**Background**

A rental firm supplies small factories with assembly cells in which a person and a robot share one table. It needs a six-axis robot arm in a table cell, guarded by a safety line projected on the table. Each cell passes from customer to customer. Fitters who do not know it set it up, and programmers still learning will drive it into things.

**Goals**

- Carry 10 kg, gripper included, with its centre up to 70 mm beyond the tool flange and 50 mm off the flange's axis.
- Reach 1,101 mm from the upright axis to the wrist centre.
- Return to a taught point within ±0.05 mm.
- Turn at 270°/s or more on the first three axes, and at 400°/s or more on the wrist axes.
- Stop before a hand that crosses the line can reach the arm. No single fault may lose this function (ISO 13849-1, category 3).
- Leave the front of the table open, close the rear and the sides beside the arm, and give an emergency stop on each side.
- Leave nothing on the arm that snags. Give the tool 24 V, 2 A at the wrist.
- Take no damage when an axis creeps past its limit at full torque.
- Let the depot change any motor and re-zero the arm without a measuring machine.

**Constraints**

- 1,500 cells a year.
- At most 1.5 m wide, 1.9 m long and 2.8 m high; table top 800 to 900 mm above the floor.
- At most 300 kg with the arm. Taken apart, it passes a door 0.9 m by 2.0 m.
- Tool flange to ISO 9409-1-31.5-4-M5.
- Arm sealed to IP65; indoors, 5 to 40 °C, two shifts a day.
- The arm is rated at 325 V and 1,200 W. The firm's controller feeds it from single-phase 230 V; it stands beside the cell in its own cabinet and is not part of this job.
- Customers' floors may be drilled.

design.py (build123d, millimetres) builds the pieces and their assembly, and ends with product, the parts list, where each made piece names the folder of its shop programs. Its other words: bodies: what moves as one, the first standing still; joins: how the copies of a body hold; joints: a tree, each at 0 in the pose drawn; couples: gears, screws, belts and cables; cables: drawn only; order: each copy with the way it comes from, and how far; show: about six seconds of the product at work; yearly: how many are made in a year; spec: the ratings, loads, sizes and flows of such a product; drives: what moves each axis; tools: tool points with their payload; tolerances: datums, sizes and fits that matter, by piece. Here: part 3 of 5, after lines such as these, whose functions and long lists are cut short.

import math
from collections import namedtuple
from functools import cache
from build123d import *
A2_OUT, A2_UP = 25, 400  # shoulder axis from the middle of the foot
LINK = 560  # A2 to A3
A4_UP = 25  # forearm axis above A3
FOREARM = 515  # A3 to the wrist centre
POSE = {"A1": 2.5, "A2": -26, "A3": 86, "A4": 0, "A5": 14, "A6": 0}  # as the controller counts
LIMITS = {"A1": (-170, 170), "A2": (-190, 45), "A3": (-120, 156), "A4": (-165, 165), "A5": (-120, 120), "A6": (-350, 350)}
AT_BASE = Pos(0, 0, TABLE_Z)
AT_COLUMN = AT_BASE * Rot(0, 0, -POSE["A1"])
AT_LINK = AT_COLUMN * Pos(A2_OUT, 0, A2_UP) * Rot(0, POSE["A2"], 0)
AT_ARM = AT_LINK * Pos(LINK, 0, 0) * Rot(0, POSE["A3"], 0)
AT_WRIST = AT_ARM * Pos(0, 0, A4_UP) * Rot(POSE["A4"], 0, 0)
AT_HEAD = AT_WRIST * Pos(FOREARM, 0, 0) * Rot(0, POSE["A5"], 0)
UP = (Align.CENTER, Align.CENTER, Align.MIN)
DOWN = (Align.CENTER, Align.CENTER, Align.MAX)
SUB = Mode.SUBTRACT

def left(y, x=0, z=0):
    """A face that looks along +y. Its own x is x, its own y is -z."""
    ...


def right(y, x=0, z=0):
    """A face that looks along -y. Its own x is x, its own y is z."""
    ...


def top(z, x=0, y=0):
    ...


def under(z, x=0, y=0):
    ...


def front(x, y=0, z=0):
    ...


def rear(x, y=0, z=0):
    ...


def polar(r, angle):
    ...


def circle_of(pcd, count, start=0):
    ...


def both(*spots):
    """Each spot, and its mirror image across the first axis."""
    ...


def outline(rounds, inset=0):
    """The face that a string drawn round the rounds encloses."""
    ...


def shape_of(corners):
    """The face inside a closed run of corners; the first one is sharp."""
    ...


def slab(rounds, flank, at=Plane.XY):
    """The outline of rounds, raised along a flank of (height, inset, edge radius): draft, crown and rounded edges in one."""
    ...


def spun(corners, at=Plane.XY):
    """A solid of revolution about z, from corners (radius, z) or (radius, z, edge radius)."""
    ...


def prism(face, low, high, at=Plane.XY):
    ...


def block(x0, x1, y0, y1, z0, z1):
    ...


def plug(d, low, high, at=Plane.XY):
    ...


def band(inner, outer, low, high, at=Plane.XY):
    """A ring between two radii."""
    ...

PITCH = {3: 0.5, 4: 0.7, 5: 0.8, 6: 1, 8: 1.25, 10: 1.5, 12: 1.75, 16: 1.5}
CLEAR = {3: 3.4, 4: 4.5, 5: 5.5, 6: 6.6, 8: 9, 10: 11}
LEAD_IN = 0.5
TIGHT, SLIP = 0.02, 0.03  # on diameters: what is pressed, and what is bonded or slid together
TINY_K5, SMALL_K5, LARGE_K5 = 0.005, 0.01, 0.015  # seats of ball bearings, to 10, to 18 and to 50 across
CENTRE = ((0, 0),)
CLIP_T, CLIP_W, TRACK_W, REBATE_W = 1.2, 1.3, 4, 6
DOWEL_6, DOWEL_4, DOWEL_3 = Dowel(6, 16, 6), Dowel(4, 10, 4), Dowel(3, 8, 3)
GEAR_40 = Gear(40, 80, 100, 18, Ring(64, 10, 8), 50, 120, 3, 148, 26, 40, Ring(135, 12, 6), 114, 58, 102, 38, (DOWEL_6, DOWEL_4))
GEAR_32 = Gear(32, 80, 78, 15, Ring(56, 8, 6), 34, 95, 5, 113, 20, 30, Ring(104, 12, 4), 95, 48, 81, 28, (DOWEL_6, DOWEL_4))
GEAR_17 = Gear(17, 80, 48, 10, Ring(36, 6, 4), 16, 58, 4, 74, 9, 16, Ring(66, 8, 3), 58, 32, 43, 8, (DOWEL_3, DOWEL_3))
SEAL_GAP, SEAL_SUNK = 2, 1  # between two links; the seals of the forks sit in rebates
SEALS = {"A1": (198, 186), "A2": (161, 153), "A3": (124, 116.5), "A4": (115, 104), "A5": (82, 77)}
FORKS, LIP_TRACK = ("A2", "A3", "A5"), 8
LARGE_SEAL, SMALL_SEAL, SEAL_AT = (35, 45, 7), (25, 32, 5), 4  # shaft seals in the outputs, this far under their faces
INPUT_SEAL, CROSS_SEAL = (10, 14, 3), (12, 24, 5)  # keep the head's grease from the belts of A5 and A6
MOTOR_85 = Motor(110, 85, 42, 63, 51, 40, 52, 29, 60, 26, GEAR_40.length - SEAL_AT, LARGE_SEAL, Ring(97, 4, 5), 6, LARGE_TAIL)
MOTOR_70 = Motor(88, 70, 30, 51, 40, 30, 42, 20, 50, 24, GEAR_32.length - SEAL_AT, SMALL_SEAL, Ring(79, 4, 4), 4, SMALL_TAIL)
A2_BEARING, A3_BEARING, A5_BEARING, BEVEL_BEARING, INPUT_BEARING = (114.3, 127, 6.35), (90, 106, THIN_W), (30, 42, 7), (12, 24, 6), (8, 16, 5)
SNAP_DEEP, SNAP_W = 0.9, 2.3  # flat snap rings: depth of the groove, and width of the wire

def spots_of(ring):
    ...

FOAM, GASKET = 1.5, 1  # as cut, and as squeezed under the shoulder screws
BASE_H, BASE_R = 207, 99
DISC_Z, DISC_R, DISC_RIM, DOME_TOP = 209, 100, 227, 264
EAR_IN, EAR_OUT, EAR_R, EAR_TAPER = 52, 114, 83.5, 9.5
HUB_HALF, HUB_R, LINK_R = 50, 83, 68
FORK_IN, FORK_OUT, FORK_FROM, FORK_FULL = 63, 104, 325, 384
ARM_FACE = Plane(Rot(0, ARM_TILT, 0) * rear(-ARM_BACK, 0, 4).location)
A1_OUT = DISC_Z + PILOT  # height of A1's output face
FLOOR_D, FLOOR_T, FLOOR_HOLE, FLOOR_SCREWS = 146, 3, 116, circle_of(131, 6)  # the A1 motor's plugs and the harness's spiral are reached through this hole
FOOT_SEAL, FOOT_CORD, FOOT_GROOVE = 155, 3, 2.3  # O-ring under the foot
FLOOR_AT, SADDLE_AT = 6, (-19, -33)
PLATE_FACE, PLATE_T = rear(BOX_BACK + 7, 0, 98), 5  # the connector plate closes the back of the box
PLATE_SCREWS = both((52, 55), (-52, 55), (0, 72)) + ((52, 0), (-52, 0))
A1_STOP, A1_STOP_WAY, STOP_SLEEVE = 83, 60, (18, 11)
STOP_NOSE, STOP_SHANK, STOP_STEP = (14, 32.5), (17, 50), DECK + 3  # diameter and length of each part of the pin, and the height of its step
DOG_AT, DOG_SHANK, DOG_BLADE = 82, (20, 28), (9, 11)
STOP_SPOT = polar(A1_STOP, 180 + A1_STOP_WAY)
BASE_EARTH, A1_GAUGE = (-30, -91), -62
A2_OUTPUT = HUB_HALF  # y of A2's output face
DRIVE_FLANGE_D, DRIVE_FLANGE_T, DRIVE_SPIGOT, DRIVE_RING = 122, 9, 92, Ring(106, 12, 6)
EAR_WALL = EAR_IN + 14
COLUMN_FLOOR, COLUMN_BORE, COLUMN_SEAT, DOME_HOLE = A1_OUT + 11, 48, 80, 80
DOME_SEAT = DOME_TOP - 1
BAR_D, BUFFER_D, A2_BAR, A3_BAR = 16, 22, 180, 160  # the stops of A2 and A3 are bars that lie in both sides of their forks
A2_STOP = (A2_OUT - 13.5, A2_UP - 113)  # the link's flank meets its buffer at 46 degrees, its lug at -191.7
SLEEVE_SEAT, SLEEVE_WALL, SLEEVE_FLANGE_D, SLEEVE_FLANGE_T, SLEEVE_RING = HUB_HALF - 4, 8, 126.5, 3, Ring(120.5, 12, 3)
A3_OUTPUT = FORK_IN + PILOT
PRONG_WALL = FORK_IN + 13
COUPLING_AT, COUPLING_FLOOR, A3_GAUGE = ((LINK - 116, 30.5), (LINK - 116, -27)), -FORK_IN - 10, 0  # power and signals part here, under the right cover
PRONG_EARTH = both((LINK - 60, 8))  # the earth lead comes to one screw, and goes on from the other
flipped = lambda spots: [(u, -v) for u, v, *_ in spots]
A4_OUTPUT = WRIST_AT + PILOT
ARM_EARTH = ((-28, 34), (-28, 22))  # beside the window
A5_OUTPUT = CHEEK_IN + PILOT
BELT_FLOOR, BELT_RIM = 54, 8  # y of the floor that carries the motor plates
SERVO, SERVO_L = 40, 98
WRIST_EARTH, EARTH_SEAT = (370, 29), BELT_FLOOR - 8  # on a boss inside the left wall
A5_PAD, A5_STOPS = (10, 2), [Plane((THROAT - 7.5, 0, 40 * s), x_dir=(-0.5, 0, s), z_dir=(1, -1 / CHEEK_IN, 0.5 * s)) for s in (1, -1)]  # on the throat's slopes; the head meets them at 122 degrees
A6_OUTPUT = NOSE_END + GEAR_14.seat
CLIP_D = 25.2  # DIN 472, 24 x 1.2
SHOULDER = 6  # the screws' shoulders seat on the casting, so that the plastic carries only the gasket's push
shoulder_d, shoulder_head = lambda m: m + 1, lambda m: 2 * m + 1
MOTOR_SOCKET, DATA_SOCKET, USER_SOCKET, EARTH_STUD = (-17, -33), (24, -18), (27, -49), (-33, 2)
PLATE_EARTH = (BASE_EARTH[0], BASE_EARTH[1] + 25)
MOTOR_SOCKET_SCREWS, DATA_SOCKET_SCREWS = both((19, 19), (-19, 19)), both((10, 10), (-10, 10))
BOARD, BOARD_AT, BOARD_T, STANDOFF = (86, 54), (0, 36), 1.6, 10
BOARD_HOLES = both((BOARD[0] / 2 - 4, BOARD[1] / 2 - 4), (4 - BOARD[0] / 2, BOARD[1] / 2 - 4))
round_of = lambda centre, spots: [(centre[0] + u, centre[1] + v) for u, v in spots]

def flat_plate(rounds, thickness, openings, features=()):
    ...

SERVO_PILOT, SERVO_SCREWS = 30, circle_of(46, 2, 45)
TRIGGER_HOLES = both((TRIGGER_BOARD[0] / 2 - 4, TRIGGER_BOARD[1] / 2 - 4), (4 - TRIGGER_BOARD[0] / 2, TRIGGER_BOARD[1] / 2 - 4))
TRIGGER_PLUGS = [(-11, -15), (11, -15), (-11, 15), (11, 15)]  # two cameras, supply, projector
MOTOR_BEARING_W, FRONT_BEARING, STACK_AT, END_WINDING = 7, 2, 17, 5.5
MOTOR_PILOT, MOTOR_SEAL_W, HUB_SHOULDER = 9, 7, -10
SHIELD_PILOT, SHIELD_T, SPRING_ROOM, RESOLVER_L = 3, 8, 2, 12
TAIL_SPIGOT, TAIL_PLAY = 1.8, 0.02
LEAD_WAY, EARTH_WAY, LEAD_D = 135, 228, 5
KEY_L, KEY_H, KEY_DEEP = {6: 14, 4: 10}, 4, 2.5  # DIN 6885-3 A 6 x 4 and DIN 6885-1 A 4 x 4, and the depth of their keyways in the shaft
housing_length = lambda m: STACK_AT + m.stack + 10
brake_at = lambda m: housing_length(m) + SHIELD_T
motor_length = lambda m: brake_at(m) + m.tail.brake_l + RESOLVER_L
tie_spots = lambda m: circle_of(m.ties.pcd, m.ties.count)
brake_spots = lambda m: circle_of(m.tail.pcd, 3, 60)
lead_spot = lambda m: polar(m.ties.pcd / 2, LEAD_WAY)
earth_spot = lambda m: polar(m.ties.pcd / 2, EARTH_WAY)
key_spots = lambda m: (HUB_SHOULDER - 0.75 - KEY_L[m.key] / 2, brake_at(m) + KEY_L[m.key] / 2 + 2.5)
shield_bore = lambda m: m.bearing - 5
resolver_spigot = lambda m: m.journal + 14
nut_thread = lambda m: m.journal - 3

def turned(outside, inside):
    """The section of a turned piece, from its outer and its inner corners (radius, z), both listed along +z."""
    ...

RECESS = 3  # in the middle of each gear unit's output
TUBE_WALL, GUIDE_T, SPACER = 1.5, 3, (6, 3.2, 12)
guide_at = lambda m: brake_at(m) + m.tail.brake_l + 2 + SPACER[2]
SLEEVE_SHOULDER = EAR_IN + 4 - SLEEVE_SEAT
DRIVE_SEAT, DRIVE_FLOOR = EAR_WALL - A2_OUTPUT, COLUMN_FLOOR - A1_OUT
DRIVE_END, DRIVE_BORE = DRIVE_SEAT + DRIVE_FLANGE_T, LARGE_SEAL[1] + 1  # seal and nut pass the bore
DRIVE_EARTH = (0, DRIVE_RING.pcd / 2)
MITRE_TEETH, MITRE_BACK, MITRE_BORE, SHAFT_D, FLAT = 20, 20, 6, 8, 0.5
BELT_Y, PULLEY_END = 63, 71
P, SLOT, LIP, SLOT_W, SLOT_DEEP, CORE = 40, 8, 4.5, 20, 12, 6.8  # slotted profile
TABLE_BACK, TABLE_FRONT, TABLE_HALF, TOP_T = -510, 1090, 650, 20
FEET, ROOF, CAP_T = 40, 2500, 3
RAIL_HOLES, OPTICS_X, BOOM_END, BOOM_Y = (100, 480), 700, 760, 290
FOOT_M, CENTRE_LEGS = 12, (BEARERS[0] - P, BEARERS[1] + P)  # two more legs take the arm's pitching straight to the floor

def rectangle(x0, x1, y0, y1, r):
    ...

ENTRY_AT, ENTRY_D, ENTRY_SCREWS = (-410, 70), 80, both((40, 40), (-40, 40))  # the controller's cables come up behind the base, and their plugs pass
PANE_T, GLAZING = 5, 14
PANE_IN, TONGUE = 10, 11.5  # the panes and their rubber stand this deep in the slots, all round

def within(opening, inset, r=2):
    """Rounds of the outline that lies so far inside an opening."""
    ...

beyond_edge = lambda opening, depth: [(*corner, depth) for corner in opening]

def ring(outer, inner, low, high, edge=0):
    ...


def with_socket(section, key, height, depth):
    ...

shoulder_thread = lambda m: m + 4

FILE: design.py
def make_shoulder_screw(m):
    """The shoulder's end lies on z = 0."""
    d, head, tip, end, neck = shoulder_d(m), shoulder_head(m), 0.6 * PITCH[m], -shoulder_thread(m), (m - 1.45 * PITCH[m]) / 2
    thread = [(0, end), (m / 2 - tip, end), (m / 2, end + tip), (m / 2, -m / 2), (neck, -m / 2), (neck, 0)]
    shoulder = [(0.47 * d, 0), (d / 2, 0.03 * d), (d / 2, SHOULDER - 1), (0.47 * d, SHOULDER - 1), (0.47 * d, SHOULDER)]
    return with_socket([*thread, *shoulder, (head / 2, SHOULDER), (head / 2, SHOULDER + m - 0.04 * head), (0.46 * head, SHOULDER + m), (0, SHOULDER + m)], d / 2, SHOULDER + m, m / 2)


def make_set_screw(length):
    return with_socket([(0, -length), (1, -length), (1.5, 0.5 - length), (1.5, 0), (0, 0)], 1.5, 0, 1.5)


def make_wood_screw(d, length):
    r = d / 2
    return with_socket([(0, -length), (r, d - 1 - length), (r, 0), (d + 1, 0), (d + 1, 1), (d - 1, r), (0, r)], d - 2, r, r - 1)


def make_pin(d, length):
    c = d / 10
    with BuildPart() as pin:
        Cylinder(d / 2, length, align=UP)
        chamfer(pin.edges().filter_by(GeomType.CIRCLE), c)
    return pin.part


motor_bearing = lambda m: (m.journal, m.bearing, MOTOR_BEARING_W)


def ball_track(bore, outside, width, play=0):
    return Solid.make_torus((bore + outside) / 4, (outside - bore) / 7.5 + play, top(width / 2))


def make_inner_ring(bore, outside, width):
    with BuildPart() as race:
        add(ring(bore + 0.32 * (outside - bore), bore, 0, width, 0.3))
        add(ball_track(bore, outside, width, 0.05), mode=SUB)
    return race.part


def make_outer_ring(bore, outside, width):
    with BuildPart() as race:
        add(ring(outside, outside - 0.32 * (outside - bore), 0, width, 0.3))
        add(ball_track(bore, outside, width))
    return race.part


def make_wave_washer(bearing):
    sheet, wave = 0.4, (SPRING_ROOM - 0.4) / 2
    rim = lambda d: Edge.make_spline([(*polar(d / 2, a), wave + polar(wave, 3 * a)[0]) for a in range(0, 360, 10)], periodic=True)
    with BuildPart() as washer:
        extrude(Face.make_surface_from_curves(rim(bearing - 6), rim(bearing - 0.4)), amount=sheet, dir=(0, 0, 1))
    return washer.part


def make_circlip():
    with BuildPart() as clip:
        with BuildSketch():
            Circle(CLIP_D / 2)
            with Locations((0.5, 0)):
                Circle(CLIP_D / 2 - 2.1, mode=SUB)
            with Locations(*both((9.5, 4.2))):
                Circle(2)
                Circle(0.9, mode=SUB)
            with Locations((CLIP_D / 2, 0)):
                Rectangle(8, 5, mode=SUB)
        extrude(amount=1.2)
    return clip.part


def make_snap_ring(d, side):
    """Flat wire, in a bore (side 1) or on a shaft (side -1) of that diameter."""
    floor = d / 2 + side * SNAP_DEEP
    with BuildPart() as clip:
        add(band(*sorted((floor, floor - side * SNAP_W)), 0, CLIP_T))
        add(block(0, d, -0.06 * d, 0.06 * d, 0, CLIP_T), mode=SUB)
    return clip.part


def make_shaft_seal(bore, outside, width):
    """Its lip points to the grease, at +z."""
    r, rim, k = bore / 2, outside / 2 + 0.1, min(1, (outside - bore) / 7)
    case = [(rim, 0), (rim, width - 0.5 * k), (rim - 0.4 * k, width), (rim - 1.2 * k, width), (rim - 1.2 * k, 1.2 * k)]
    lip = [(r + u * k, z) for u, z in ((1.4, 1.2 * k), (1.2, width - 0.6 * k), (0.5, width - 0.6 * k), (-0.2, width - 1.6 * k), (0.6, width / 3), (0.8, 0))]
    with BuildPart() as seal:
        revolve(Plane.XZ * shape_of(case + lip), Axis.Z)
    return seal.part


def make_key(m):
    with BuildPart() as key:
        with BuildSketch():
            SlotOverall(KEY_L[m.key], m.key)
        extrude(amount=KEY_H)
    return key.part


def keyed_bore(m):
    """Cuts the bore and keyway of a hub on a rotor shaft."""
    add(plug(m.journal - 2, -100, 100), mode=SUB)
    add(block(0, m.journal / 2 - 1 - KEY_DEEP + KEY_H + 0.2, -m.key / 2 - 0.01, m.key / 2 + 0.01, -100, 100), mode=SUB)


def holes_in(spots, d, low, high):
    with Locations(top(low)):
        with Locations(*spots):
            Cylinder(d / 2, high - low, align=UP, mode=SUB)


O_RING, INPUT_DEEP = 2, 11
INPUT_SEAL_AT, END_WASHER = INPUT_DEEP + 0.5, (12, 4.3, 1)  # ISO 7093 M4
teeth_of = lambda g, m: (g.length - (12 if m else 2) - g.pitch_d // 8 - 2, g.length - (12 if m else 2))


def make_gear_housing(g, m=None):
    """Outer ring of the crossed roller bearing, circular spline and rear wall."""
    (low, high), r = teeth_of(g, m), g.pitch_d / 2
    rear_wall = [(m.pilot / 2, high + 2), (m.pilot / 2, g.length - 1.6), (m.pilot / 2 + 2.8, g.length - 1.6), (m.pilot / 2 + 2.8, g.length)] if m else [(r + 2, g.length)]
    with BuildPart() as housing:
        revolve(turned([(g.body_d / 2, g.body_from), (g.body_d / 2, g.flange_from), (g.flange_d / 2, g.flange_from), (g.flange_d / 2, g.seat), (g.spigot / 2 - 0.01, g.seat), (g.spigot / 2 - 0.01, g.length - 0.8), (g.spigot / 2 - 0.8, g.length)],
                       [(g.out_d / 2 + 0.3, g.body_from), (g.out_d / 2 + 0.3, g.out_t + 1), (r + 2, g.out_t + 1), (r + 2, low), (r + 0.3, low), (r + 0.3, high), (r + 2, high), *[(r + 2, high + 2)] * bool(m), *rear_wall]), Axis.Z)
        holes_in(spots_of(g.ring), CLEAR[g.ring.m], g.flange_from, g.seat)
        with BuildSketch(top(g.flange_from, g.ring.pcd / 2)):  # the dowel's slot is radial, so that only the spigot centres
            SlotCenterToCenter(0.4, g.dowels[1].d + 0.1)
        extrude(amount=g.seat - g.flange_from, mode=SUB)
        if m:
            holes_in(tie_spots(m), m.ties.m, g.length - 11, g.length)
    return housing.part


def make_gear_output(g, m=None):
    """Output flange with the flexspline's cup; it holds the shaft seal of a hollow motor, or A5's inner input bearing and its seal."""
    high, r, out, dowel, inside = teeth_of(g, m)[1], g.pitch_d / 2, g.out_d / 2 - 0.01, g.dowels[0], g.out_t + 2.3
    if m:
        seat, floor = m.seal[1] / 2, SEAL_AT + m.seal[2]
        middle = [(g.recess / 2, RECESS), (seat, RECESS), (seat, floor), (seat - 0.5, floor), (seat - 0.5, inside)]
    elif g is GEAR_17:
        seat, floor = INPUT_SEAL[1] / 2, INPUT_SEAL_AT + INPUT_SEAL[2]
        middle = [(g.recess / 2, INPUT_DEEP), (seat, INPUT_DEEP), (seat, floor), (seat - 0.8, floor), (seat - 0.8, floor + 1), (seat + 2.5, floor + 1), (seat + 2.5, inside)]
    else:
        middle = [(g.recess / 2, RECESS), (END_WASHER[0] / 2 + 0.5, RECESS), (END_WASHER[0] / 2 + 0.5, inside)]
    with BuildPart() as output:
        revolve(turned([(out - LEAD_IN, 0), (out, LEAD_IN), (out, g.out_t), (r / 2 + 6, g.out_t), (r / 2 + 6, g.out_t + 1.5), (r, g.out_t + 1.5), (r, high)],
                       [(g.recess / 2 + 0.3, 0), (g.recess / 2, 0.3), *middle, (r - 0.8, inside), (r - 0.8, high)]), Axis.Z)
        holes_in(spots_of(g.out_ring), g.out_ring.m, 0, g.out_t - 1.5)
        holes_in([(g.out_ring.pcd / 2, 0)], dowel.d + 0.1, 0, dowel.proud + 1)
    return output.part


def make_wave_generator(g, m=None):
    low, high = teeth_of(g, m)
    with BuildPart() as wave:
        add(plug(g.pitch_d - 2.2, low, high))
        for z in (low, high - 2):  # between the races of its flexible bearing
            add(ring(0.92 * g.pitch_d, 0.78 * g.pitch_d, z, z + 2), mode=SUB)
        if m:
            add(plug(m.journal + 4, high, g.length + HUB_SHOULDER))
            keyed_bore(m)
        elif g is GEAR_17:  # input shaft, out through the output flange, with a seat for two ball bearings and a hardened land for the seal
            add(plug(SHAFT_D - 0.02, A5_OUTPUT - PULLEY_END, low))
            add(plug(INPUT_BEARING[0] + TINY_K5, -INPUT_BEARING[2] - 1, low))
            add(spun([(0, INPUT_DEEP), (INPUT_SEAL[0] / 2 - 0.3, INPUT_DEEP), (INPUT_SEAL[0] / 2, INPUT_DEEP + 0.8), (INPUT_SEAL[0] / 2, low), (0, low)]))
            add(block(SHAFT_D / 2 - FLAT, 10, -10, 10, -30, -10), mode=SUB)
        else:
            add(plug(g.bore, low, high) - block(g.bore / 2 - FLAT + 0.02, 10, -10, 10, low, high), mode=SUB)
    return wave.part


def make_o_ring(bore, cord=O_RING):
    with BuildPart() as seal:
        Torus((bore + cord) / 2, cord / 2)
    return seal.part


def coils_of(m):
    """The copper in the twelve slots."""
    near, far = m.gap_d / 2 + 1, m.stator / 2 - 3.2
    slot = prism(shape_of([polar(near, -7), polar(far, -9), polar(far, 9), polar(near, 7)]), 0, m.stack)
    return [Rot(0, 0, angle) * slot for angle in range(0, 360, 30)]


def make_stator(m):
    with BuildPart() as stack:
        add(ring(m.stator, m.gap_d, 0, m.stack, 0.3))
        add(coils_of(m), mode=SUB)
    return stack.part


def make_windings(m):
    """Potted end windings, and the leads that end in a plug behind the end shield."""
    high, post = m.stack + END_WINDING, brake_at(m) + 8 - STACK_AT
    with BuildPart() as coils:
        add(ring(m.stator - 5, m.gap_d + 1, -END_WINDING, 0))
        add(coils_of(m))
        add(ring(m.stator - 5, m.gap_d + 1, m.stack, high))
        add(Rot(0, 0, LEAD_WAY) * block(m.stator / 2 - 5, m.ties.pcd / 2, -2, 2, high - 3.5, high))
        add(plug(LEAD_D, high - 3.5, post, top(0, *lead_spot(m))))
    return coils.part


def make_rotor(m):
    return ring(m.gap_d - 1.2, m.rotor_bore, 0, m.stack, 0.3)


BRAKE_TAB = 160


def make_brake(m):
    t, spigot, recess, bore = m.tail, (shield_bore(m) - TAIL_PLAY) / 2, resolver_spigot(m) / 2, m.journal / 2 + 3
    floor = t.brake_l - TAIL_SPIGOT - 0.2
    with BuildPart() as body:
        revolve(turned([(spigot - 0.3, -TAIL_SPIGOT), (spigot, 0.3 - TAIL_SPIGOT), (spigot, 0), (t.brake_d / 2, 0), (t.brake_d / 2, t.brake_l)],
                       [(bore - 1.5, -TAIL_SPIGOT), (bore - 1.5, 1.5), (bore, 1.5), (bore, 2.5), (t.pcd / 2 - 2.7, 2.5), (t.pcd / 2 - 2.7, 7.5), (bore, 7.5), (bore, floor), (recess, floor), (recess, t.brake_l)]), Axis.Z)
        add(Rot(0, 0, BRAKE_TAB) * block(t.brake_d / 2 - 2, t.brake_d / 2 + 6, -2.5, 2.5, 4, 10))
        holes_in(brake_spots(m), CLEAR[3], 0, t.brake_l)
    return body.part


def make_brake_disc(m):
    with BuildPart() as disc:
        add(plug(m.journal + 5, 2, KEY_L[m.key] + 3))
        add(plug(m.tail.pcd - 6.4, 2.6, 7.4))
        keyed_bore(m)
    return disc.part


RESOLVER_TAB = 205


def centring_spigot(outer, inner):
    r = (outer - TAIL_PLAY) / 2
    return spun([(inner / 2, 0), (r, 0), (r, 0.3 - TAIL_SPIGOT), (r - 0.3, -TAIL_SPIGOT), (inner / 2, -TAIL_SPIGOT)])


def make_resolver(m):
    t = m.tail
    with BuildPart() as stator:
        add(ring(t.brake_d, m.journal + 8, 0, 2))
        add(ring(t.resolver_d, m.journal + 8, 2, RESOLVER_L))
        add(centring_spigot(resolver_spigot(m), m.journal + 8))
        add(Rot(0, 0, RESOLVER_TAB) * block(t.resolver_d / 2 - 2, t.brake_d / 2, -4, 4, 2, RESOLVER_L - 2))
        holes_in(brake_spots(m), CLEAR[3], 0, 2)
    return stator.part


def make_resolver_rotor(m):
    return ring(m.journal + 7.2, m.journal - 2, 1, RESOLVER_L)


SERVO_CAP, CAP_SCREWS, CAP_FLANGE, CAP_SPIGOT, CAP_BORE, SERVO_TAIL = 16, circle_of(36, 2, 45), 3, 20, 14.6, 6
SERVO_BACK = SERVO_CAP - SERVO_L


def make_servo():
    """Flange, stator and brake, with their plug at the back."""
    with BuildPart() as case:
        for low, high, corner in ((-9, 0, 4), (-56, -9, 8), (SERVO_BACK, -56, 6)):
            with BuildSketch(top(low)):
                RectangleRounded(SERVO, SERVO, corner)
            extrude(amount=high - low)
        add(block(-6, 6, 1 - SERVO / 2, 5.5 - SERVO / 2, 3 - SERVO_L, SERVO_BACK))
        add(plug(SERVO_PILOT, 0, 2.5))
        holes_in(CENTRE, SHAFT_D + 0.2, SERVO_BACK, 3)
        holes_in(CENTRE, 20.6, -50, -12)
        holes_in(CENTRE, CAP_SPIGOT, SERVO_BACK, SERVO_BACK + TAIL_SPIGOT + 0.2)
        holes_in(SERVO_SCREWS, 4, -8.5, 0)
        holes_in(CAP_SCREWS, 3, SERVO_BACK, SERVO_BACK + 7)
    return case.part


def make_servo_shaft():
    with BuildPart() as shaft:
        add(plug(SHAFT_D - 0.02, SERVO_BACK - 1, PULLEY_END - BELT_FLOOR))
        add(plug(SERVO_TAIL - SLIP, 4 - SERVO_L, SERVO_BACK))
        add(plug(20, -49.7, -12.3))
        add(block(SHAFT_D / 2 - FLAT, 10, -10, 10, 4, 30), mode=SUB)
    return shaft.part


def make_servo_resolver():
    """In a cap with a spigot, two ears and its plug."""
    with BuildPart() as cap:
        add(plug(26, 0, SERVO_CAP))
        add(prism(outline([(*spot, 3.5) for spot in flipped(CAP_SCREWS)]), 0, CAP_FLANGE))
        add(block(-6, 6, 1 - SERVO / 2, -12, SERVO_CAP - 6, SERVO_CAP))
        holes_in(CENTRE, CAP_BORE, 0, SERVO_CAP - 3)
        add(centring_spigot(CAP_SPIGOT, CAP_BORE))
        holes_in(flipped(CAP_SCREWS), CLEAR[3], 0, CAP_FLANGE)
    return cap.part


def make_servo_resolver_rotor():
    return ring(14, SERVO_TAIL, 1, SERVO_CAP - 4, 0.3)


BELT_PITCH, BELT_W, PULLEY_TEETH, PULLEY_FLANGE = 3, 6, 20, 23
PITCH_R = PULLEY_TEETH * BELT_PITCH / (2 * math.pi)
PULLEY_R = PITCH_R - 0.38


def make_pulley(flanged):
    """Its D-shaped bore drives; the set screw under the belt takes up the play. The motor's pulley guides the belt; the driven one has no flanges."""
    half = BELT_W / 2 + 1.3
    with BuildPart() as pulley:
        with BuildSketch(top(-half)):
            Circle(PULLEY_R)
            with PolarLocations(PULLEY_R - 0.3, PULLEY_TEETH):
                Circle(1, mode=SUB)
        extrude(amount=2 * half)
        for z in (-half, half - 0.8) * flanged:
            add(plug(PULLEY_FLANGE, z, z + 0.8))
        add(plug(15, half, PULLEY_END - BELT_Y))
        add(plug(SHAFT_D + 0.01, -10, 10) - block(SHAFT_D / 2 - FLAT + 0.02, 10, -10, 10, -10, 10), mode=SUB)
        add(plug(3, 0, 10, front(0)), mode=SUB)
    return pulley.part


def make_belt(span):
    with BuildPart() as belt:
        with BuildSketch(top(-BELT_W / 2)):
            add(outline([(span, 0, PITCH_R + 0.8), (0, 0, PITCH_R + 0.8)]))
            add(outline([(span, 0, PULLEY_R), (0, 0, PULLEY_R)]), mode=SUB)
            with Locations(*both(*[(BELT_PITCH * k, PULLEY_R - 0.25) for k in range(3, int(span / BELT_PITCH) - 2)])):
                Circle(0.85)
        extrude(amount=BELT_W)
    return belt.part


MITRE_SCREW = MITRE_BACK - 4

def make_mitre_gear():
    """Module 1, 20 teeth; the apex of its pitch cone is the origin."""
    r, face = MITRE_TEETH / 2, 0.7
    on_cone = lambda height, side, share=1: Vector(r + height * math.sqrt(0.5), side, r - height * math.sqrt(0.5)) * share
    flank = [(-1.6, 0.95), (-0.6, 0.9), (0, 0.74), (0.5, 0.54), (1, 0.29)]
    tooth = Solid.make_loft([Wire.make_polygon([on_cone(h, w, share) for h, w in flank] + [on_cone(h, -w, share) for h, w in flank[::-1]]) for share in (face, 1)], ruled=True)
    inner, outer, back = on_cone(-1.25, 0, face + 0.01), on_cone(-1.25, 0, 0.99), on_cone(-2.8, 0, 0.99)
    with BuildPart() as gear:
        revolve(turned([(inner.X - 0.8, inner.Z + 0.8), (inner.X, inner.Z), (outer.X, outer.Z), (back.X, back.Z), (back.X, MITRE_BACK)], [(MITRE_BORE / 2, inner.Z + 0.8), (MITRE_BORE / 2, MITRE_BACK - 0.3), (MITRE_BORE / 2 + 0.3, MITRE_BACK)]), Axis.Z)
        with PolarLocations(0, MITRE_TEETH):
            add(tooth)
        add(plug(3, 0, 10, front(0, 0, MITRE_SCREW)), mode=SUB)
    return gear.part


LIP_FREE = 3.2  # height of a face seal before its lip is bent down


seal_foot = lambda name: SEAL_SUNK * (name in FORKS)


def make_face_seal(name):
    tip, root, high, foot = SEALS[name][0] / 2, SEALS[name][1] / 2, SEAL_GAP + 0.4, -seal_foot(name)
    with BuildPart() as seal:
        revolve(Plane.XZ * shape_of([(root, foot), (tip, foot), (tip, 0.9), (root + 1.2, 0.9), (tip, high - 0.6), (tip, high), (tip - 0.4, high), (root, 1.1)]), Axis.Z)
    return seal.part


def ribbed(d, low, high, rib):
    """The outside of a plug or bush, with two barbs that grip its hole."""
    step = (high - low) / 2
    return [corner for z in (low, low + step) for corner in ((d / 2 - 0.1, z), (d / 2 + rib, z + 0.7 * step), (d / 2 - 0.1, z + 0.75 * step))] + [(d / 2 - 0.1, high)]


def make_hole_plug(d, head, thick, rib):
    with BuildPart() as cap:
        revolve(turned([*ribbed(d, -3.5, 0, rib), (head / 2, 0), (head / 2, thick / 2), (head / 2 - 2, thick)], [(d / 2 - 2.5, -3.5), (d / 2 - 2.5, 0), (0, 0), (0, thick)]), Axis.Z)
    return cap.part


def make_bush(d, bore, length):
    with BuildPart() as bush:
        revolve(turned(ribbed(d, 0, length, 0.5), [(bore / 2, 0), (bore / 2, length)]), Axis.Z)
    return bush.part


ENTRY, ENTRY_T, ENTRY_HOLES = 100, 10, ((-14, 20), (9, 9), (21, 6), (30, 6))  # place and bore for the motor, data, user and earth cables


def make_cable_entry():
    with BuildPart() as entry:
        with BuildSketch():
            RectangleRounded(ENTRY, ENTRY, 8)
        extrude(amount=ENTRY_T)
        add(ring(ENTRY_D - 1, ENTRY_D - 7, -TOP_T, 0))
        add(block(-0.3, 0.3, -ENTRY, ENTRY, ENTRY_T - 1, ENTRY_T), mode=SUB)
        for y, d in ENTRY_HOLES:
            holes_in([(0, y)], d, 0, ENTRY_T)
        holes_in(ENTRY_SCREWS, CLEAR[4], 0, ENTRY_T)
    return entry.part


def make_cable_tie():
    with BuildPart() as tie:
        add(ring(MOTOR_85.od + 2.4, MOTOR_85.od, 0, 3.6))
        add(block(MOTOR_85.od / 2 + 0.5, MOTOR_85.od / 2 + 5, -3, 3, -0.7, 4.3))
    return tie.part


SERVO_TIE_AT = -69


def make_servo_tie():
    """Holds a servomotor's two cables on its case, before their plugs."""
    c = SERVO / 2 - 6
    rounds = [(c, -c, 6), (c, c, 6), (0, SERVO / 2 + 1.8, 1.9), (-c, c, 6), (-c, -c, 6), (0, -SERVO / 2 - 2.3, 2.4)]
    with BuildPart() as tie:
        with BuildSketch(top(SERVO_TIE_AT)):
            add(outline(rounds, -1.2))
            add(outline(rounds), mode=SUB)
        extrude(amount=3.6)
        add(block(SERVO / 2 + 0.5, SERVO / 2 + 3.5, -3, 3, SERVO_TIE_AT - 0.7, SERVO_TIE_AT + 4.3))
    return tie.part


TRUNNION_R, TRUNK_WAYS = 35.5, (58, 34, 76)  # power, signals and earth pass the motor of A3 at this radius and these angles


def make_elbow_tie():
    """Holds both trunks, the earth lead and the motor's own cable to the resolver of A3, so that no plug takes the bight's pull."""
    m = MOTOR_70
    tab = [(*polar(m.tail.brake_d / 2, RESOLVER_TAB + turn), 0.8) for turn in (-7, 7)]
    posts = [(*spot, SPACER[0] / 2) for spot in brake_spots(m)]
    trunks = [(*polar(TRUNNION_R, TRUNK_WAYS[k] + aside), r) for k, aside, r in ((1, 0, 6.3), (0, 7, 3.4), (2, 0, 1.7))]
    rounds = [*trunks, (*polar(m.ties.pcd / 2 - 1.2, LEAD_WAY), 2.3), posts[1], *tab, (0, 0, m.tail.resolver_d / 2), posts[2]]
    with BuildPart() as tie:
        with BuildSketch():
            add(outline(rounds, -1.2))
            add(outline(rounds), mode=SUB)
        extrude(amount=3.6)
        add(Rot(0, 0, -100) * block(m.tail.resolver_d / 2 + 0.5, m.tail.resolver_d / 2 + 5, -3, 3, 0, 5))
    return tie.part


COUPLING = (44, 22, 16)


def make_coupling():
    """Plug and socket, latched together, on a barbed peg."""
    with BuildPart() as pair:
        with BuildSketch():
            RectangleRounded(*COUPLING[:2], 2)
        extrude(amount=COUPLING[2])
        add(block(-0.3, 0.3, -20, 20, COUPLING[2] - 1, COUPLING[2]), mode=SUB)
        add(block(-9, 9, -4, 4, COUPLING[2] - 1, COUPLING[2] + 1.5))  # latch
        add(spun([(0, -5.5), *ribbed(5, -5.5, 0, 0.045), (0, 0)]))
    return pair.part


def make_cable_saddle():
    """Foot with a tapped hole, and a strap over the harness."""
    with BuildPart() as saddle:
        add(prism(outline(rectangle(-19, 19, 8, 28, 6)), -5, 5, Plane.YZ))
        add(block(-5, 5, -12, 12, 0, 10))
        add(prism(outline(rectangle(-17.5, 17.5, 10.5, 26.5, 4.5)), -5, 5, Plane.YZ), mode=SUB)
        holes_in(CENTRE, 4, 0, 9)
    return saddle.part


def make_buffer_sleeve(outer, pin, length):
    return ring(outer, pin - 0.3, 0, length, 0.5)


def make_spacer(outer, inner, length):
    return ring(outer, inner, 0, length, 0.2)


def make_buffer_pad():
    with BuildPart() as pad:
        Cone(A5_PAD[0] / 2, 0.42 * A5_PAD[0], A5_PAD[1], align=UP)
    return pad.part


def make_washer(outer, inner, thickness):
    return ring(outer, inner, 0, thickness)


def make_spring_washer():
    return ring(9, 4.3, 0, 0.5)  # pressed flat


def make_standoff():
    with BuildPart() as post:
        with BuildSketch():
            RegularPolygon(2.75, 6, major_radius=False)
        extrude(amount=STANDOFF)
        Cylinder(1.5, PLATE_T, align=DOWN)
        holes_in(CENTRE, 3, 2, STANDOFF)
    return post.part


def make_panel_socket(d, screws):
    """Round socket on a square flange; its contacts reach 16 behind the panel."""
    with BuildPart() as socket:
        with BuildSketch():
            RectangleRounded(2 * screws[0][0] + 7, 2 * screws[0][0] + 7, 3)
        extrude(amount=3)
        add(plug(d, -PLATE_T - 16, 3))
        add(ring(d, d - 4, 3, 20))
        add(block(-1, 1, d / 2 - 3.5, d / 2 - 1, 3, 18))  # key
        holes_in(screws, CLEAR[3], 0, 3)
    return socket.part


def make_user_socket():
    with BuildPart() as socket:
        with BuildSketch():
            RegularPolygon(9, 6, major_radius=False)
        extrude(amount=4)
        add(plug(16, -10, 0))
        add(plug(15, 4, 14))
        holes_in(CENTRE, 11, 6, 14)
    return socket.part


def make_ring_terminal(barrel):
    with BuildPart() as lug:
        Cylinder(4, 0.8, align=UP)
        add(block(0, 14, -barrel / 2, barrel / 2, 0, 0.8))
        add(plug(barrel, 7, 14, front(0, 0, 2)))
        holes_in(CENTRE, 4.3, 0, 1)
    return lug.part


FOOT_STUD = (21, 61)


def make_foot():
    with BuildPart() as foot:
        revolve(Plane.XZ * shape_of([(0, 0), (40, 0), (40, 5), (22, 5), (11, 14), (11, 16), (FOOT_M / 2, 16), (FOOT_M / 2, FOOT_STUD[1]), (0, FOOT_STUD[1])]), Axis.Z)
        with BuildSketch(top(16)):
            RegularPolygon(7, 6, major_radius=False)
        extrude(amount=FOOT_STUD[0] - 16)
        holes_in(both((0, 31)), CLEAR[8], 0, 5)
    return foot.part


NUT_KEY, NUT_H = 18, 10.8  # ISO 4032 M12


def make_lock_nut():
    with BuildPart() as nut:
        with BuildSketch():
            RegularPolygon(NUT_KEY / 2, 6, major_radius=False)
            Circle(FOOT_M / 2, mode=SUB)
        extrude(amount=NUT_H)
        add(spun([(0, 0), (NUT_KEY / 2, 0), (NUT_KEY / 2 + 1.9, 1.1), (NUT_KEY / 2 + 1.9, NUT_H - 1.1), (NUT_KEY / 2, NUT_H), (0, NUT_H)]), mode=Mode.INTERSECT)
    return nut.part


def make_end_cap(cells=1):
    with BuildPart() as cap:
        with BuildSketch():
            RectangleRounded(cells * P, P, 2)
        extrude(amount=CAP_T)
        with GridLocations(P, P, cells, 1):
            add(spun([(0, -8), *ribbed(CORE, -8, 0, 0.045), (0, 0)]))
    return cap.part


def make_slot_nut(m):
    """Lies under the lips; z = 0 is the profile's face, the slot runs along x."""
    with BuildPart() as nut:
        with BuildSketch(Plane.YZ):
            add(shape_of([(-3.8, -1), (-3.8, -LIP), (-6.8, -LIP), (-6.8, -7), (-4.5, -10), (4.5, -10), (6.8, -7), (6.8, -LIP), (3.8, -LIP), (3.8, -1)]))
        extrude(amount=10, both=True)
        holes_in(CENTRE, m, -11, 0)
    return nut.part


def make_glazing(opening):
    """Rubber channel round a pane's edge: it fills the slots, and its lips lie on the frame."""
    with BuildPart() as rubber:
        add(prism(shape_of(opening), -8, 8))
        add(prism(outline(beyond_edge(opening, TONGUE)), -SLOT / 2, SLOT / 2))
        add(prism(outline(within(opening, GLAZING)), -9, 9), mode=SUB)
        add(prism(outline(beyond_edge(opening, PANE_IN)), -PANE_T / 2, PANE_T / 2), mode=SUB)
    return rubber.part


STOP_Z, STOP_BOX, STOP_BACK, STOP_SCREWS, STOP_BUTTON = 1060, (100, 40, 30), 14, ((42, 0), (-42, 0)), (6, 0)


def make_stop_case():
    with BuildPart() as case:
        with BuildSketch():
            RectangleRounded(STOP_BOX[0] + 4, STOP_BOX[1], 4)
        extrude(amount=STOP_BACK)
        holes_in(STOP_SCREWS, CLEAR[5], 0, STOP_BACK)
        with Locations((-STOP_BOX[0] / 2 - 2, 0, STOP_BACK / 2)):  # knock-out for a cable from above
            Box(3, 12, 8, mode=SUB)
    return case.part


def make_stop_lid():
    with BuildPart() as lid:
        add(slab(rectangle(-STOP_BOX[0] / 2, STOP_BOX[0] / 2, -STOP_BOX[1] / 2, STOP_BOX[1] / 2, 6), [(STOP_BACK, 0), (STOP_BOX[2], 1, 3), (STOP_BOX[2], 5.5)]))
        with Locations((*STOP_BUTTON, STOP_BOX[2])):  # collar
            Cone(14.5, 12.5, 2, align=UP)
        holes_in(STOP_SCREWS, 9.5, STOP_BACK, STOP_BOX[2])
        holes_in([STOP_BUTTON], 16.2, STOP_BACK + 2, STOP_BOX[2] + 2)
    return lid.part


def make_stop_button():
    with BuildPart() as button:
        add(spun([(0, 20), (8, 20), (8, 35), (15.5, 39), (15.5, 48, 4), (0, 51)], top(0, *STOP_BUTTON)))
    return button.part


def make_projector():
    """Hangs from two posts, its lens down."""
    with BuildPart() as projector:
        add(slab(rectangle(-60, 60, -130, 130, 15), [(-170, 12), (-170, 0, 6), (-20, 0, 6), (-20, 12)]))
        with Locations(*both((0, RAIL_HOLES[0]))):
            Cylinder(12, 21, align=DOWN)
        add(ring(64, 0, -195, -170))
        add(ring(52, 0, -195, -189), mode=SUB)
        holes_in(both((0, RAIL_HOLES[0])), 8, -16, 0)
        with Locations(*[(60, y, -95) for y in range(-100, 101, 20)]):  # vents
            Box(4, 8, 90, mode=SUB)
    return projector.part


CAMERA_AIM = 18


def make_camera():
    """On its lockable ball mount; C-mount lens with a band-pass filter."""
    aim = Pos(0, 0, -34) * Rot(CAMERA_AIM, 0, 0)
    with BuildPart() as camera:
        Cylinder(13, 32, align=DOWN)
        add(aim * block(-15, 15, -15, 15, -46, 8))
        add(aim * plug(32, -86, -46))
        add(aim * plug(26, -86, -83), mode=SUB)
        holes_in(CENTRE, 8, -16, 0)
    return camera.part


CASE, CASE_SCREWS, CASE_POSTS = (110, 60, 34), ((44, 0), (-44, 0)), 10
CASE_GLANDS = [(x, y * CASE[1] / 30) for x, y in TRIGGER_PLUGS]
CASE_CORNERS = both((50, 25), (-50, 25))


def make_case():
    with BuildPart() as case:
        with BuildSketch():
            RectangleRounded(*CASE[:2], 5)
        extrude(amount=CASE[2])
        add(block(3 - CASE[0] / 2, CASE[0] / 2 - 3, 3 - CASE[1] / 2, CASE[1] / 2 - 3, 3, CASE[2]), mode=SUB)
        for spots, height in ((TRIGGER_HOLES, CASE_POSTS), (CASE_CORNERS, CASE[2])):
            with Locations(*spots):
                Cylinder(3.5, height, align=UP)
            holes_in(spots, 3, height - 8.5, height)
        holes_in(CASE_SCREWS, CLEAR[5], 0, 3)
        for x, y in CASE_GLANDS:  # membrane glands
            add(plug(6, abs(y) - 4, abs(y) + 1, (left if y > 0 else right)(0, x, CASE[2] - 7)), mode=SUB)
    return case.part


def make_case_lid():
    return flat_plate(rectangle(-CASE[0] / 2, CASE[0] / 2, -CASE[1] / 2, CASE[1] / 2, 5), 3, [(s, CLEAR[3]) for s in CASE_CORNERS])


HUB_BOX = (180, 36, 24)
HUB_SCREWS, HUB_PORTS = ((70, 0), (-70, 0)), (-50, -25, 0, 25, 50)  # stop button, trigger board, evaluation unit, projector, stop button
HUB_INLET = front(HUB_BOX[0] / 2, 0, HUB_BOX[2] / 2)  # for the controller's lead


def make_junction_box():
    with BuildPart() as box:
        with BuildSketch():
            RectangleRounded(*HUB_BOX[:2], 4)
        extrude(amount=HUB_BOX[2])
        with Locations(*[(x, 0, HUB_BOX[2]) for x in HUB_PORTS]):
            Cylinder(7.5, 12, align=UP)
        add(plug(16, -12, 0, HUB_INLET), mode=SUB)
        holes_in(HUB_SCREWS, CLEAR[5], 0, STOP_BACK)
        holes_in(HUB_SCREWS, 9.5, STOP_BACK, HUB_BOX[2])
    return box.part


EVALUATOR, EVALUATOR_SCREWS, PORT_L = (200, 130, 50), ((110, 0), (-110, 0)), 12
EVALUATOR_PORTS = {"supply": (-1, 35), "camera 1": (-1, 65), "controller": (-1, 95), "video": (1, 35), "camera 2": (1, 65)}  # which end, and where along it
port_face = lambda name: Plane((EVALUATOR_PORTS[name][0] * EVALUATOR[0] / 2, EVALUATOR_PORTS[name][1], EVALUATOR[2] / 2), z_dir=(EVALUATOR_PORTS[name][0], 0, 0))


def make_evaluation_unit():
    """Ribbed case with two ears, and M12 sockets in its ends."""
    half = EVALUATOR[0] / 2
    with BuildPart() as unit:
        add(block(-half, half, -P / 2, EVALUATOR[1] - P / 2, 0, EVALUATOR[2]))
        add(prism(outline(rectangle(-half - 20, half + 20, -15, 15, 4)), 0, 3))
        with Locations(*[(x, EVALUATOR[1] / 2 - P / 2, EVALUATOR[2]) for x in range(-90, 91, 12)]):
            Box(7, EVALUATOR[1], 16, mode=SUB)
        for name in EVALUATOR_PORTS:
            add(plug(15, 0, PORT_L, port_face(name)))
        holes_in(EVALUATOR_SCREWS, CLEAR[5], 0, 3)
    return unit.part


# ---------------------------------------------------------------- where each copy stands, and the step that puts it there
# In the arm, every screw and nut goes in with thread-locking compound, which also seals through threads, and the bolted halves and gear flanges are closed with flange sealant
PLACES, BODIES, JOINS, JOINTS, COUPLES, DRIVES = {}, {"base": []}, [], [], [], []
X, Y, Z = (1, 0, 0), (0, 1, 0), (0, 0, 1)
BACK, RIGHT, BELOW = (-1, 0, 0), (0, -1, 0), (0, 0, -1)
WORLD = Location()
point = lambda at, *spot: [round(v, 3) for v in (at * Pos(*spot)).position] if spot else point(at, 0, 0, 0)
heading = lambda at, way=Z: [round(v, 5) for v in (at * Pos(*way)).position - at.position]
on = lambda frame, face, lift=0: frame * face.offset(lift).location
each = lambda at, spots, z=0: [at * Pos(*s[:2], z) for s in spots]
FLIP = Rot(180, 0, 0)


def place(piece, body, *places):
    """Notes copies of a piece on a body, and gives their names."""
    known = PLACES.setdefault(piece, [])
    names = [f"{piece}-{len(known) + k}" for k in range(1, len(places) + 1)]
    known += places
    BODIES.setdefault(body, []).extend(names)
    return names


def put(copies, at=None, way=Z, travel=0):
    """A step; the copies come from that way of the frame."""
    return {"put": copies, "from": heading(at, way), "travel": travel} if at else {"put": copies}


def fit(piece, body, at, travel, way=Z):
    return put(place(piece, body, at), at, way, travel)


def screws(size, body, at, spots, z=0, travel=None):
    """Screws that seat at that height of the frame."""
    return put(place(size, body, *each(at, spots, z)), at, Z, travel or int(size.rpartition("x")[2]) + 2)


def group(name, steps, at, way, travel):
    return [{"group": name, "steps": steps}, put(["@" + name], at, way, travel)]


def joined(step, other, how):
    JOINS.extend([copy, other, how] for copy in step["put"])
    return step


def paired(step, one, other):
    """Dowels that are tight in both halves."""
    return joined(joined(step, one, "press"), other, "press")


def bearing(size, outer_body, inner_body, at, shaft, travel, way=Z, how="press"):
    """Its inner ring is pressed on a steel shaft, or bonded on an aluminium one."""
    rings = place(f"Bearing {size[0]:.0f}x{size[1]} outer ring", outer_body, at) + place(f"Bearing {size[0]:.0f}x{size[1]} inner ring", inner_body, at)
    JOINS.append([rings[1], shaft, how])
    return put(rings, at, way, travel)


def hinge(name, carrier, body, at, way=Z, **more):
    JOINTS.append({"name": name, "type": "hinge", "on": carrier, "moves": body, "at": point(at), "axis": heading(at, way), **more})


def axis(name, carrier, body, at, way):
    hinge(name, carrier, body, at, way, range=[limit - POSE[name] for limit in LIMITS[name]])


def reducer(g, housing_on, output_on, input_on, at, output_at, input_at=None):
    """Housing, output and wave generator of one gear unit."""
    return (place(f"Reducer {g.size} housing", housing_on, at) + place(f"Reducer {g.size} output", output_on, output_at) + place(f"Reducer {g.size} wave generator", input_on, input_at or at))


def pin(dowel, body, at, into, way=BELOW, travel=0):
    """Presses a dowel, whose foot stands at that place, into a copy."""
    return joined(fit(f"Pin {dowel.d}x{dowel.length}", body, at, travel or dowel.length, way), into, "press")


def housing_pin(g, body, at, casting):
    return pin(g.dowels[1], body, at * Pos(g.ring.pcd / 2, 0, g.seat - g.dowels[1].proud), casting)


def output_pin(g, body, at, link):
    return pin(g.dowels[0], body, at * Pos(g.out_ring.pcd / 2, 0, g.dowels[0].proud - g.dowels[0].length), link, Z)


def earthed(body, at, travel=50, sideways=False, piece="Earth terminal"):
    """A ring terminal on a screw of its own."""
    way_in = [[v * length for v in heading(at, way)] for way, length in ((Z, 12), (BACK, 12), (Z, 40))]
    terminal = {"put": place(piece, body, at), "path": way_in} if sideways else fit(piece, body, at, travel)
    return [terminal, fit("Spring washer", body, at * Pos(0, 0, 0.8), travel), screws("Screw M4x6", body, at, CENTRE, 1.3, travel)]


shield_earth = lambda m: Pos(*earth_spot(m), brake_at(m)) * Rot(0, 0, EARTH_WAY - 90)


def motor(name, m, body, at, plate):
    """Steps that build a motor on the bench, with a plate behind its resolver if one is named; its stator, rotor and housing."""
    rotor, size, tail = f"{name} rotor", m.stator, m.tail.brake_d
    lift = lambda z: at * Pos(0, 0, z)
    (housing,), (shaft,) = place(f"Motor housing {size}", body, at), place(f"Rotor shaft {size}", rotor, at)
    stator = place(f"Stator {size}", body, lift(STACK_AT)) + place(f"Windings {size}", body, lift(STACK_AT))
    magnets = joined(fit(f"Rotor {size}", rotor, lift(STACK_AT), motor_length(m)), shaft, "glue")
    JOINS.append([stator[0], housing, "glue"])
    keys = place(f"Key {m.key}", rotor, *[on(at, Plane((m.journal / 2 - 1 - KEY_DEEP, 0, z), x_dir=Z, z_dir=X)) for z in key_spots(m)])
    rear_bearing, resolver_at = housing_length(m) - SHIELD_PILOT, brake_at(m) + m.tail.brake_l
    turning = [put([shaft]), magnets, bearing(motor_bearing(m), body, rotor, lift(rear_bearing), shaft, 50), put(keys[1:], at, X, 10)]
    rings = [joined(fit(piece, holder, lift(FRONT_BEARING - CLIP_T), m.reach + 10, BELOW), seat, "snap") for piece, holder, seat in ((f"Snap ring for shaft {m.journal}", rotor, shaft), (f"Snap ring for bore {m.bearing}", body, housing))]
    brake = place(f"Brake {tail}", body, lift(brake_at(m))) + place(f"Brake disc {tail}", rotor, lift(brake_at(m)))
    resolver = place(f"Resolver {m.tail.resolver_d}", body, lift(resolver_at)) + place(f"Resolver rotor {m.tail.resolver_d}", rotor, lift(resolver_at))
    JOINS.append([resolver[1], shaft, "glue"])
    guide = [put(place("Guide spacer", body, *each(at, brake_spots(m), resolver_at + 2)), at, Z, 15), fit(f"{name} {plate}", body, lift(guide_at(m)), 10)] if plate else []
    heads = guide_at(m) + GUIDE_T if plate else resolver_at + 2
    lip = joined(fit(f"Shaft seal {m.journal}", body, lift(MOTOR_SEAL_W - MOTOR_PILOT) * FLIP, m.reach + 10), housing, "press")
    return [put([housing]), put(stator, at, Z, 70), *group(f"{name} shaft", turning, at, Z, 130), bearing(motor_bearing(m), body, rotor, lift(FRONT_BEARING), shaft, m.reach + 15, BELOW), *rings, lip, put(keys[:1], at, X, 10),
            fit(f"Wave washer {m.bearing}", body, lift(rear_bearing + MOTOR_BEARING_W), 45), fit(f"End shield {size}", body, lift(housing_length(m)), 50), *earthed(body, at * shield_earth(m), 10, piece="Core terminal"),
            put(brake, at, Z, 40), put(resolver, at, Z, 20), *guide, screws(f"Screw M3x{heads - brake_at(m) + 6}", body, at, brake_spots(m), heads)], stator[0], magnets["put"][0], housing


Drive = namedtuple("Drive", "unit motor housing tube")


def drive(name, g, m, housing_on, output_on, at, output_at, sense, rated, peak, speed, plate=None):
    """The gear unit of a main axis, the steps that bolt its motor to it and seal its bore, the motor's housing, and the step for its cable tube."""
    unit = reducer(g, housing_on, output_on, f"{name} rotor", at, output_at)
    face, tube = at * Pos(0, 0, g.length), plate == "tube guide"
    steps, stator, rotor, housing = motor(name, m, housing_on, face, plate)
    steps = [fit(f"O-ring {m.pilot}", housing_on, face * Pos(0, 0, -0.8), 5), *group(f"{name} motor", steps, face, Z, 180),
             screws(f"Screw M{m.ties.m}x{brake_at(m) // 5 * 5 + 10}", housing_on, face, tie_spots(m), brake_at(m)),
             fit(f"Shaft nut {nut_thread(m)}", f"{name} rotor", face * Pos(0, 0, -m.nose) * FLIP, g.length + 5),
             joined(fit(f"Shaft seal {m.seal[0]}", output_on, output_at * Pos(0, 0, SEAL_AT), 45, BELOW), unit[1], "press")]
    joint = next(j for j in JOINTS if j["name"] == name)
    hinge(f"{name} rotor", housing_on, f"{name} rotor", Location(Plane(at.position, z_dir=joint["axis"])))
    COUPLES.append({"follows": f"{name} rotor", "drive": name, "ratio": sense * g.ratio, "between": [unit[2], unit[1]], "unit": True})
    DRIVES.append({"joint": name, "by": [stator, rotor], "rated": rated, "peak": peak, "speed": speed, "brake": True})
    return Drive(unit, steps, housing, tube and joined(fit(f"{name} cable tube", output_on, output_at, g.length + guide_at(m) + 10, BELOW), unit[1], "press"))


def lid_on(name, lid, body, at):
    return [fit(f"{name} gasket", body, at, 25), fit(f"{name} cover", body, at * Pos(0, 0, GASKET), 25), screws(f"Shoulder screw M{lid.m}", body, at, lid.screws, 0, 30)]


def seal(name, body, at, casting):
    return joined(fit(f"Face seal {name}", body, at, 20), casting, "glue")


AT_A2, AT_A3, AT_A5 = AT_COLUMN * Pos(A2_OUT, 0, A2_UP), AT_LINK * Pos(LINK, 0, 0), AT_WRIST * Pos(FOREARM, 0, 0)
axis("A1", "base", "column", AT_BASE, BELOW)
axis("A2", "column", "link", AT_A2, Y)
axis("A3", "link", "arm", AT_A3, Y)
axis("A4", "arm", "wrist", AT_WRIST, X)
axis("A5", "wrist", "head", AT_A5, Y)
axis("A6", "head", "flange", AT_HEAD, X)
AT_A1_GEAR, AT_A2_GEAR, AT_A3_GEAR = on(AT_BASE, under(A1_OUT)), on(AT_LINK, right(A2_OUTPUT)), on(AT_ARM, right(A3_OUTPUT))
AT_A4_GEAR, AT_A5_GEAR, AT_A6_GEAR = on(AT_ARM, rear(A4_OUTPUT, 0, A4_UP)), on(AT_HEAD, right(A5_OUTPUT)), on(AT_HEAD, rear(A6_OUTPUT))
AT_A3_OUTPUT, AT_A4_OUTPUT = on(AT_A3, right(A3_OUTPUT)), on(AT_WRIST, rear(A4_OUTPUT))
AT_PLATE = on(AT_BASE, PLATE_FACE, GASKET)
AT_COLUMN_EARTH = on(AT_A2, left(A2_OUTPUT)) * Pos(*DRIVE_EARTH, DRIVE_END) * Rot(0, 0, 90)
AT_BOARD = AT_PLATE * Pos(*BOARD_AT, -STANDOFF) * Rot(0, 180, 0)
AT_STRAP = [on(AT_BASE, PLATE_FACE) * Pos(*BASE_EARTH) * Rot(0, 0, 180), AT_PLATE * Pos(*PLATE_EARTH, PLATE_T) * Rot(0, 0, 180)]
AT_WRIST_EARTH = on(AT_WRIST, right(EARTH_SEAT, *WRIST_EARTH)) * Rot(0, 0, 180)
AT_PRONG_EARTH, AT_ARM_EARTH = [at * Rot(0, 0, 180) for at in each(on(AT_LINK, right(-PRONG_WALL)), PRONG_EARTH)], each(on(AT_ARM, ARM_FACE), ARM_EARTH)
AT_COUPLINGS = each(on(AT_LINK, right(COUPLING_FLOOR)), COUPLING_AT)
A2_SLEEVE, A3_SLEEVE = 2 * EAR_IN - 2, 2 * FORK_IN - 2


def connector_plate():
    inside = AT_PLATE * FLIP
    steps = [put(place("Connector plate", "base", AT_PLATE))]
    for name, spot, holes in (("Motor socket", MOTOR_SOCKET, MOTOR_SOCKET_SCREWS), ("Data socket", DATA_SOCKET, DATA_SOCKET_SCREWS)):
        at = AT_PLATE * Pos(*spot, PLATE_T)
        steps += [fit(name, "base", at, 25), screws("Screw M3x8", "base", at, holes, 3)]
    return steps + [fit("User socket", "base", AT_PLATE * Pos(*USER_SOCKET, PLATE_T), 15), *earthed("base", inside * Pos(*flipped([EARTH_STUD])[0]), sideways=True),
                    put(place("Standoff", "base", *each(inside, flipped(round_of(BOARD_AT, BOARD_HOLES)))), inside, Z, 8),
                    fit("Resolver board", "base", AT_BOARD, 15), screws("Screw M3x8", "base", AT_BOARD, BOARD_HOLES, BOARD_T)]


def base_and_column():
    (base,), (column,) = place("Base", "base", AT_BASE), place("Rotating column", "column", AT_COLUMN)
    output, flange, floor = on(AT_COLUMN, under(A1_OUT)), on(AT_BASE, top(A1_OUT - GEAR_40.flange_from)), on(AT_BASE, under(FLOOR_AT))
    a1 = drive("A1", GEAR_40, MOTOR_85, "base", "column", AT_A1_GEAR, output, -1, 265, 520, 300, "tube guide")
    stop, dog, bar = AT_BASE * Pos(*STOP_SPOT, STOP_STEP), on(AT_COLUMN, under(DISC_Z)) * Rot(0, 0, -A1_STOP_WAY) * Pos(DOG_AT, 0, 0), on(AT_COLUMN, left(0, *A2_STOP))
    a1_stop = [joined(fit("Stop pin", "base", stop, 90), base, "press"), joined(fit("Buffer sleeve A1", "base", stop * Pos(0, 0, STOP_NOSE[1] - STOP_SLEEVE[1]), 25), "Stop pin-1", "press")]
    a2_stop = [joined(fit("Buffer sleeve A2", "column", bar * Pos(0, 0, -A2_SLEEVE / 2), 120, X), "Pin 16x180-1", "press"), joined(fit("Pin 16x180", "column", bar * Pos(0, 0, EAR_OUT - A2_BAR), A2_BAR + 5), column, "glue")]
    return [put([base]), *a1_stop, housing_pin(GEAR_40, "base", AT_A1_GEAR, base), *group("A1 drive", [put(a1.unit), *a1.motor, a1.tube], AT_BASE, Z, 180),
            screws("Screw M6x25", "base", flange, spots_of(GEAR_40.ring), 0, 30), fit("Plate gasket", "base", on(AT_BASE, PLATE_FACE), 10), *group("connector plate", connector_plate(), AT_PLATE, Z, 30), screws("Shoulder screw M4", "base", AT_PLATE, PLATE_SCREWS, -GASKET, 18),
            *[step for at in AT_STRAP for step in earthed("base", at, 12)],
            *group("floor", [put(place("Floor plate", "base", floor)), fit("Cable saddle", "base", floor * Pos(*SADDLE_AT) * FLIP, 5), screws("Button screw M4x10", "base", floor, [SADDLE_AT], FLOOR_T)], floor, Z, 45),
            screws("Button screw M4x10", "base", floor, FLOOR_SCREWS, FLOOR_T), fit("Foot O-ring", "base", on(AT_BASE, under(FOOT_GROOVE / 2)), 5), seal("A1", "base", AT_BASE * Pos(0, 0, BASE_H), base),
            *group("column", [put([column]), joined(fit("Stop dog", "column", dog, 35), column, "press"), output_pin(GEAR_40, "column", output, column)], AT_BASE, Z, 30),
            screws("Screw M8x25", "column", AT_COLUMN, spots_of(GEAR_40.out_ring), COLUMN_FLOOR, 80), joined(fit("Harness bush", "column", AT_COLUMN * Pos(0, 0, A1_OUT), 60), column, "press"),
            joined(fit("Dome plug", "column", AT_COLUMN * Pos(0, 0, DOME_SEAT), 25), column, "press"), *a2_stop]


def shoulder():
    (link,) = place("Link arm", "link", AT_LINK)
    output, flange = on(AT_A2, right(A2_OUTPUT)), on(AT_A2, left(A2_OUTPUT))
    a2 = drive("A2", GEAR_40, MOTOR_85, "link", "column", AT_A2_GEAR, output, 1, 265, 520, 300)
    hub = [put([link]), output_pin(GEAR_32, "link", AT_A3_OUTPUT, link), housing_pin(GEAR_40, "link", AT_A2_GEAR, link), put(a2.unit, AT_LINK, Y, 70), screws("Screw M6x25", "link", on(AT_LINK, left(A2_OUTPUT - GEAR_40.flange_from)), spots_of(GEAR_40.ring), 0, 30),
           seal("A2", "link", on(AT_LINK, left(HUB_HALF)), link), seal("A2", "link", on(AT_LINK, right(-HUB_HALF)), link)]
    sleeve = on(AT_LINK, right(-SLEEVE_SEAT))
    support = [fit("A2 trunnion", "link", sleeve, 80), screws("Screw M3x10", "link", sleeve, spots_of(SLEEVE_RING), SLEEVE_FLANGE_T, 80), bearing(A2_BEARING, "column", "link", on(AT_A2, right(-SLEEVE_SEAT - SLEEVE_SHOULDER)), "A2 trunnion-1", 70)]
    # the harness is laid through the trunnion before the motor slides in; the motor comes out the same way, once its nut is off through the left ear
    return [*group("link", hub, AT_BASE, Z, 200), pin(DOWEL_4, "column", flange * Pos(DRIVE_RING.pcd / 2, 0, DRIVE_SEAT + DOWEL_4.proud - DOWEL_4.length), "Rotating column-1", Z, 60),
            *group("drive flange", [put(place("Drive flange", "column", flange)), output_pin(GEAR_40, "column", output, "Drive flange-1")], flange, Z, 75), screws("Screw M8x25", "column", flange, spots_of(GEAR_40.out_ring), DRIVE_FLOOR, 60),
            screws("Screw M6x20", "column", flange, spots_of(DRIVE_RING), DRIVE_END, 45), *earthed("column", AT_COLUMN_EARTH, sideways=True), *support, *a2.motor,
            joined({"put": place("Cable tie", "link", on(AT_LINK, right(-EAR_WALL - 2))), "in_place": "tied"}, a2.housing, "tie")]
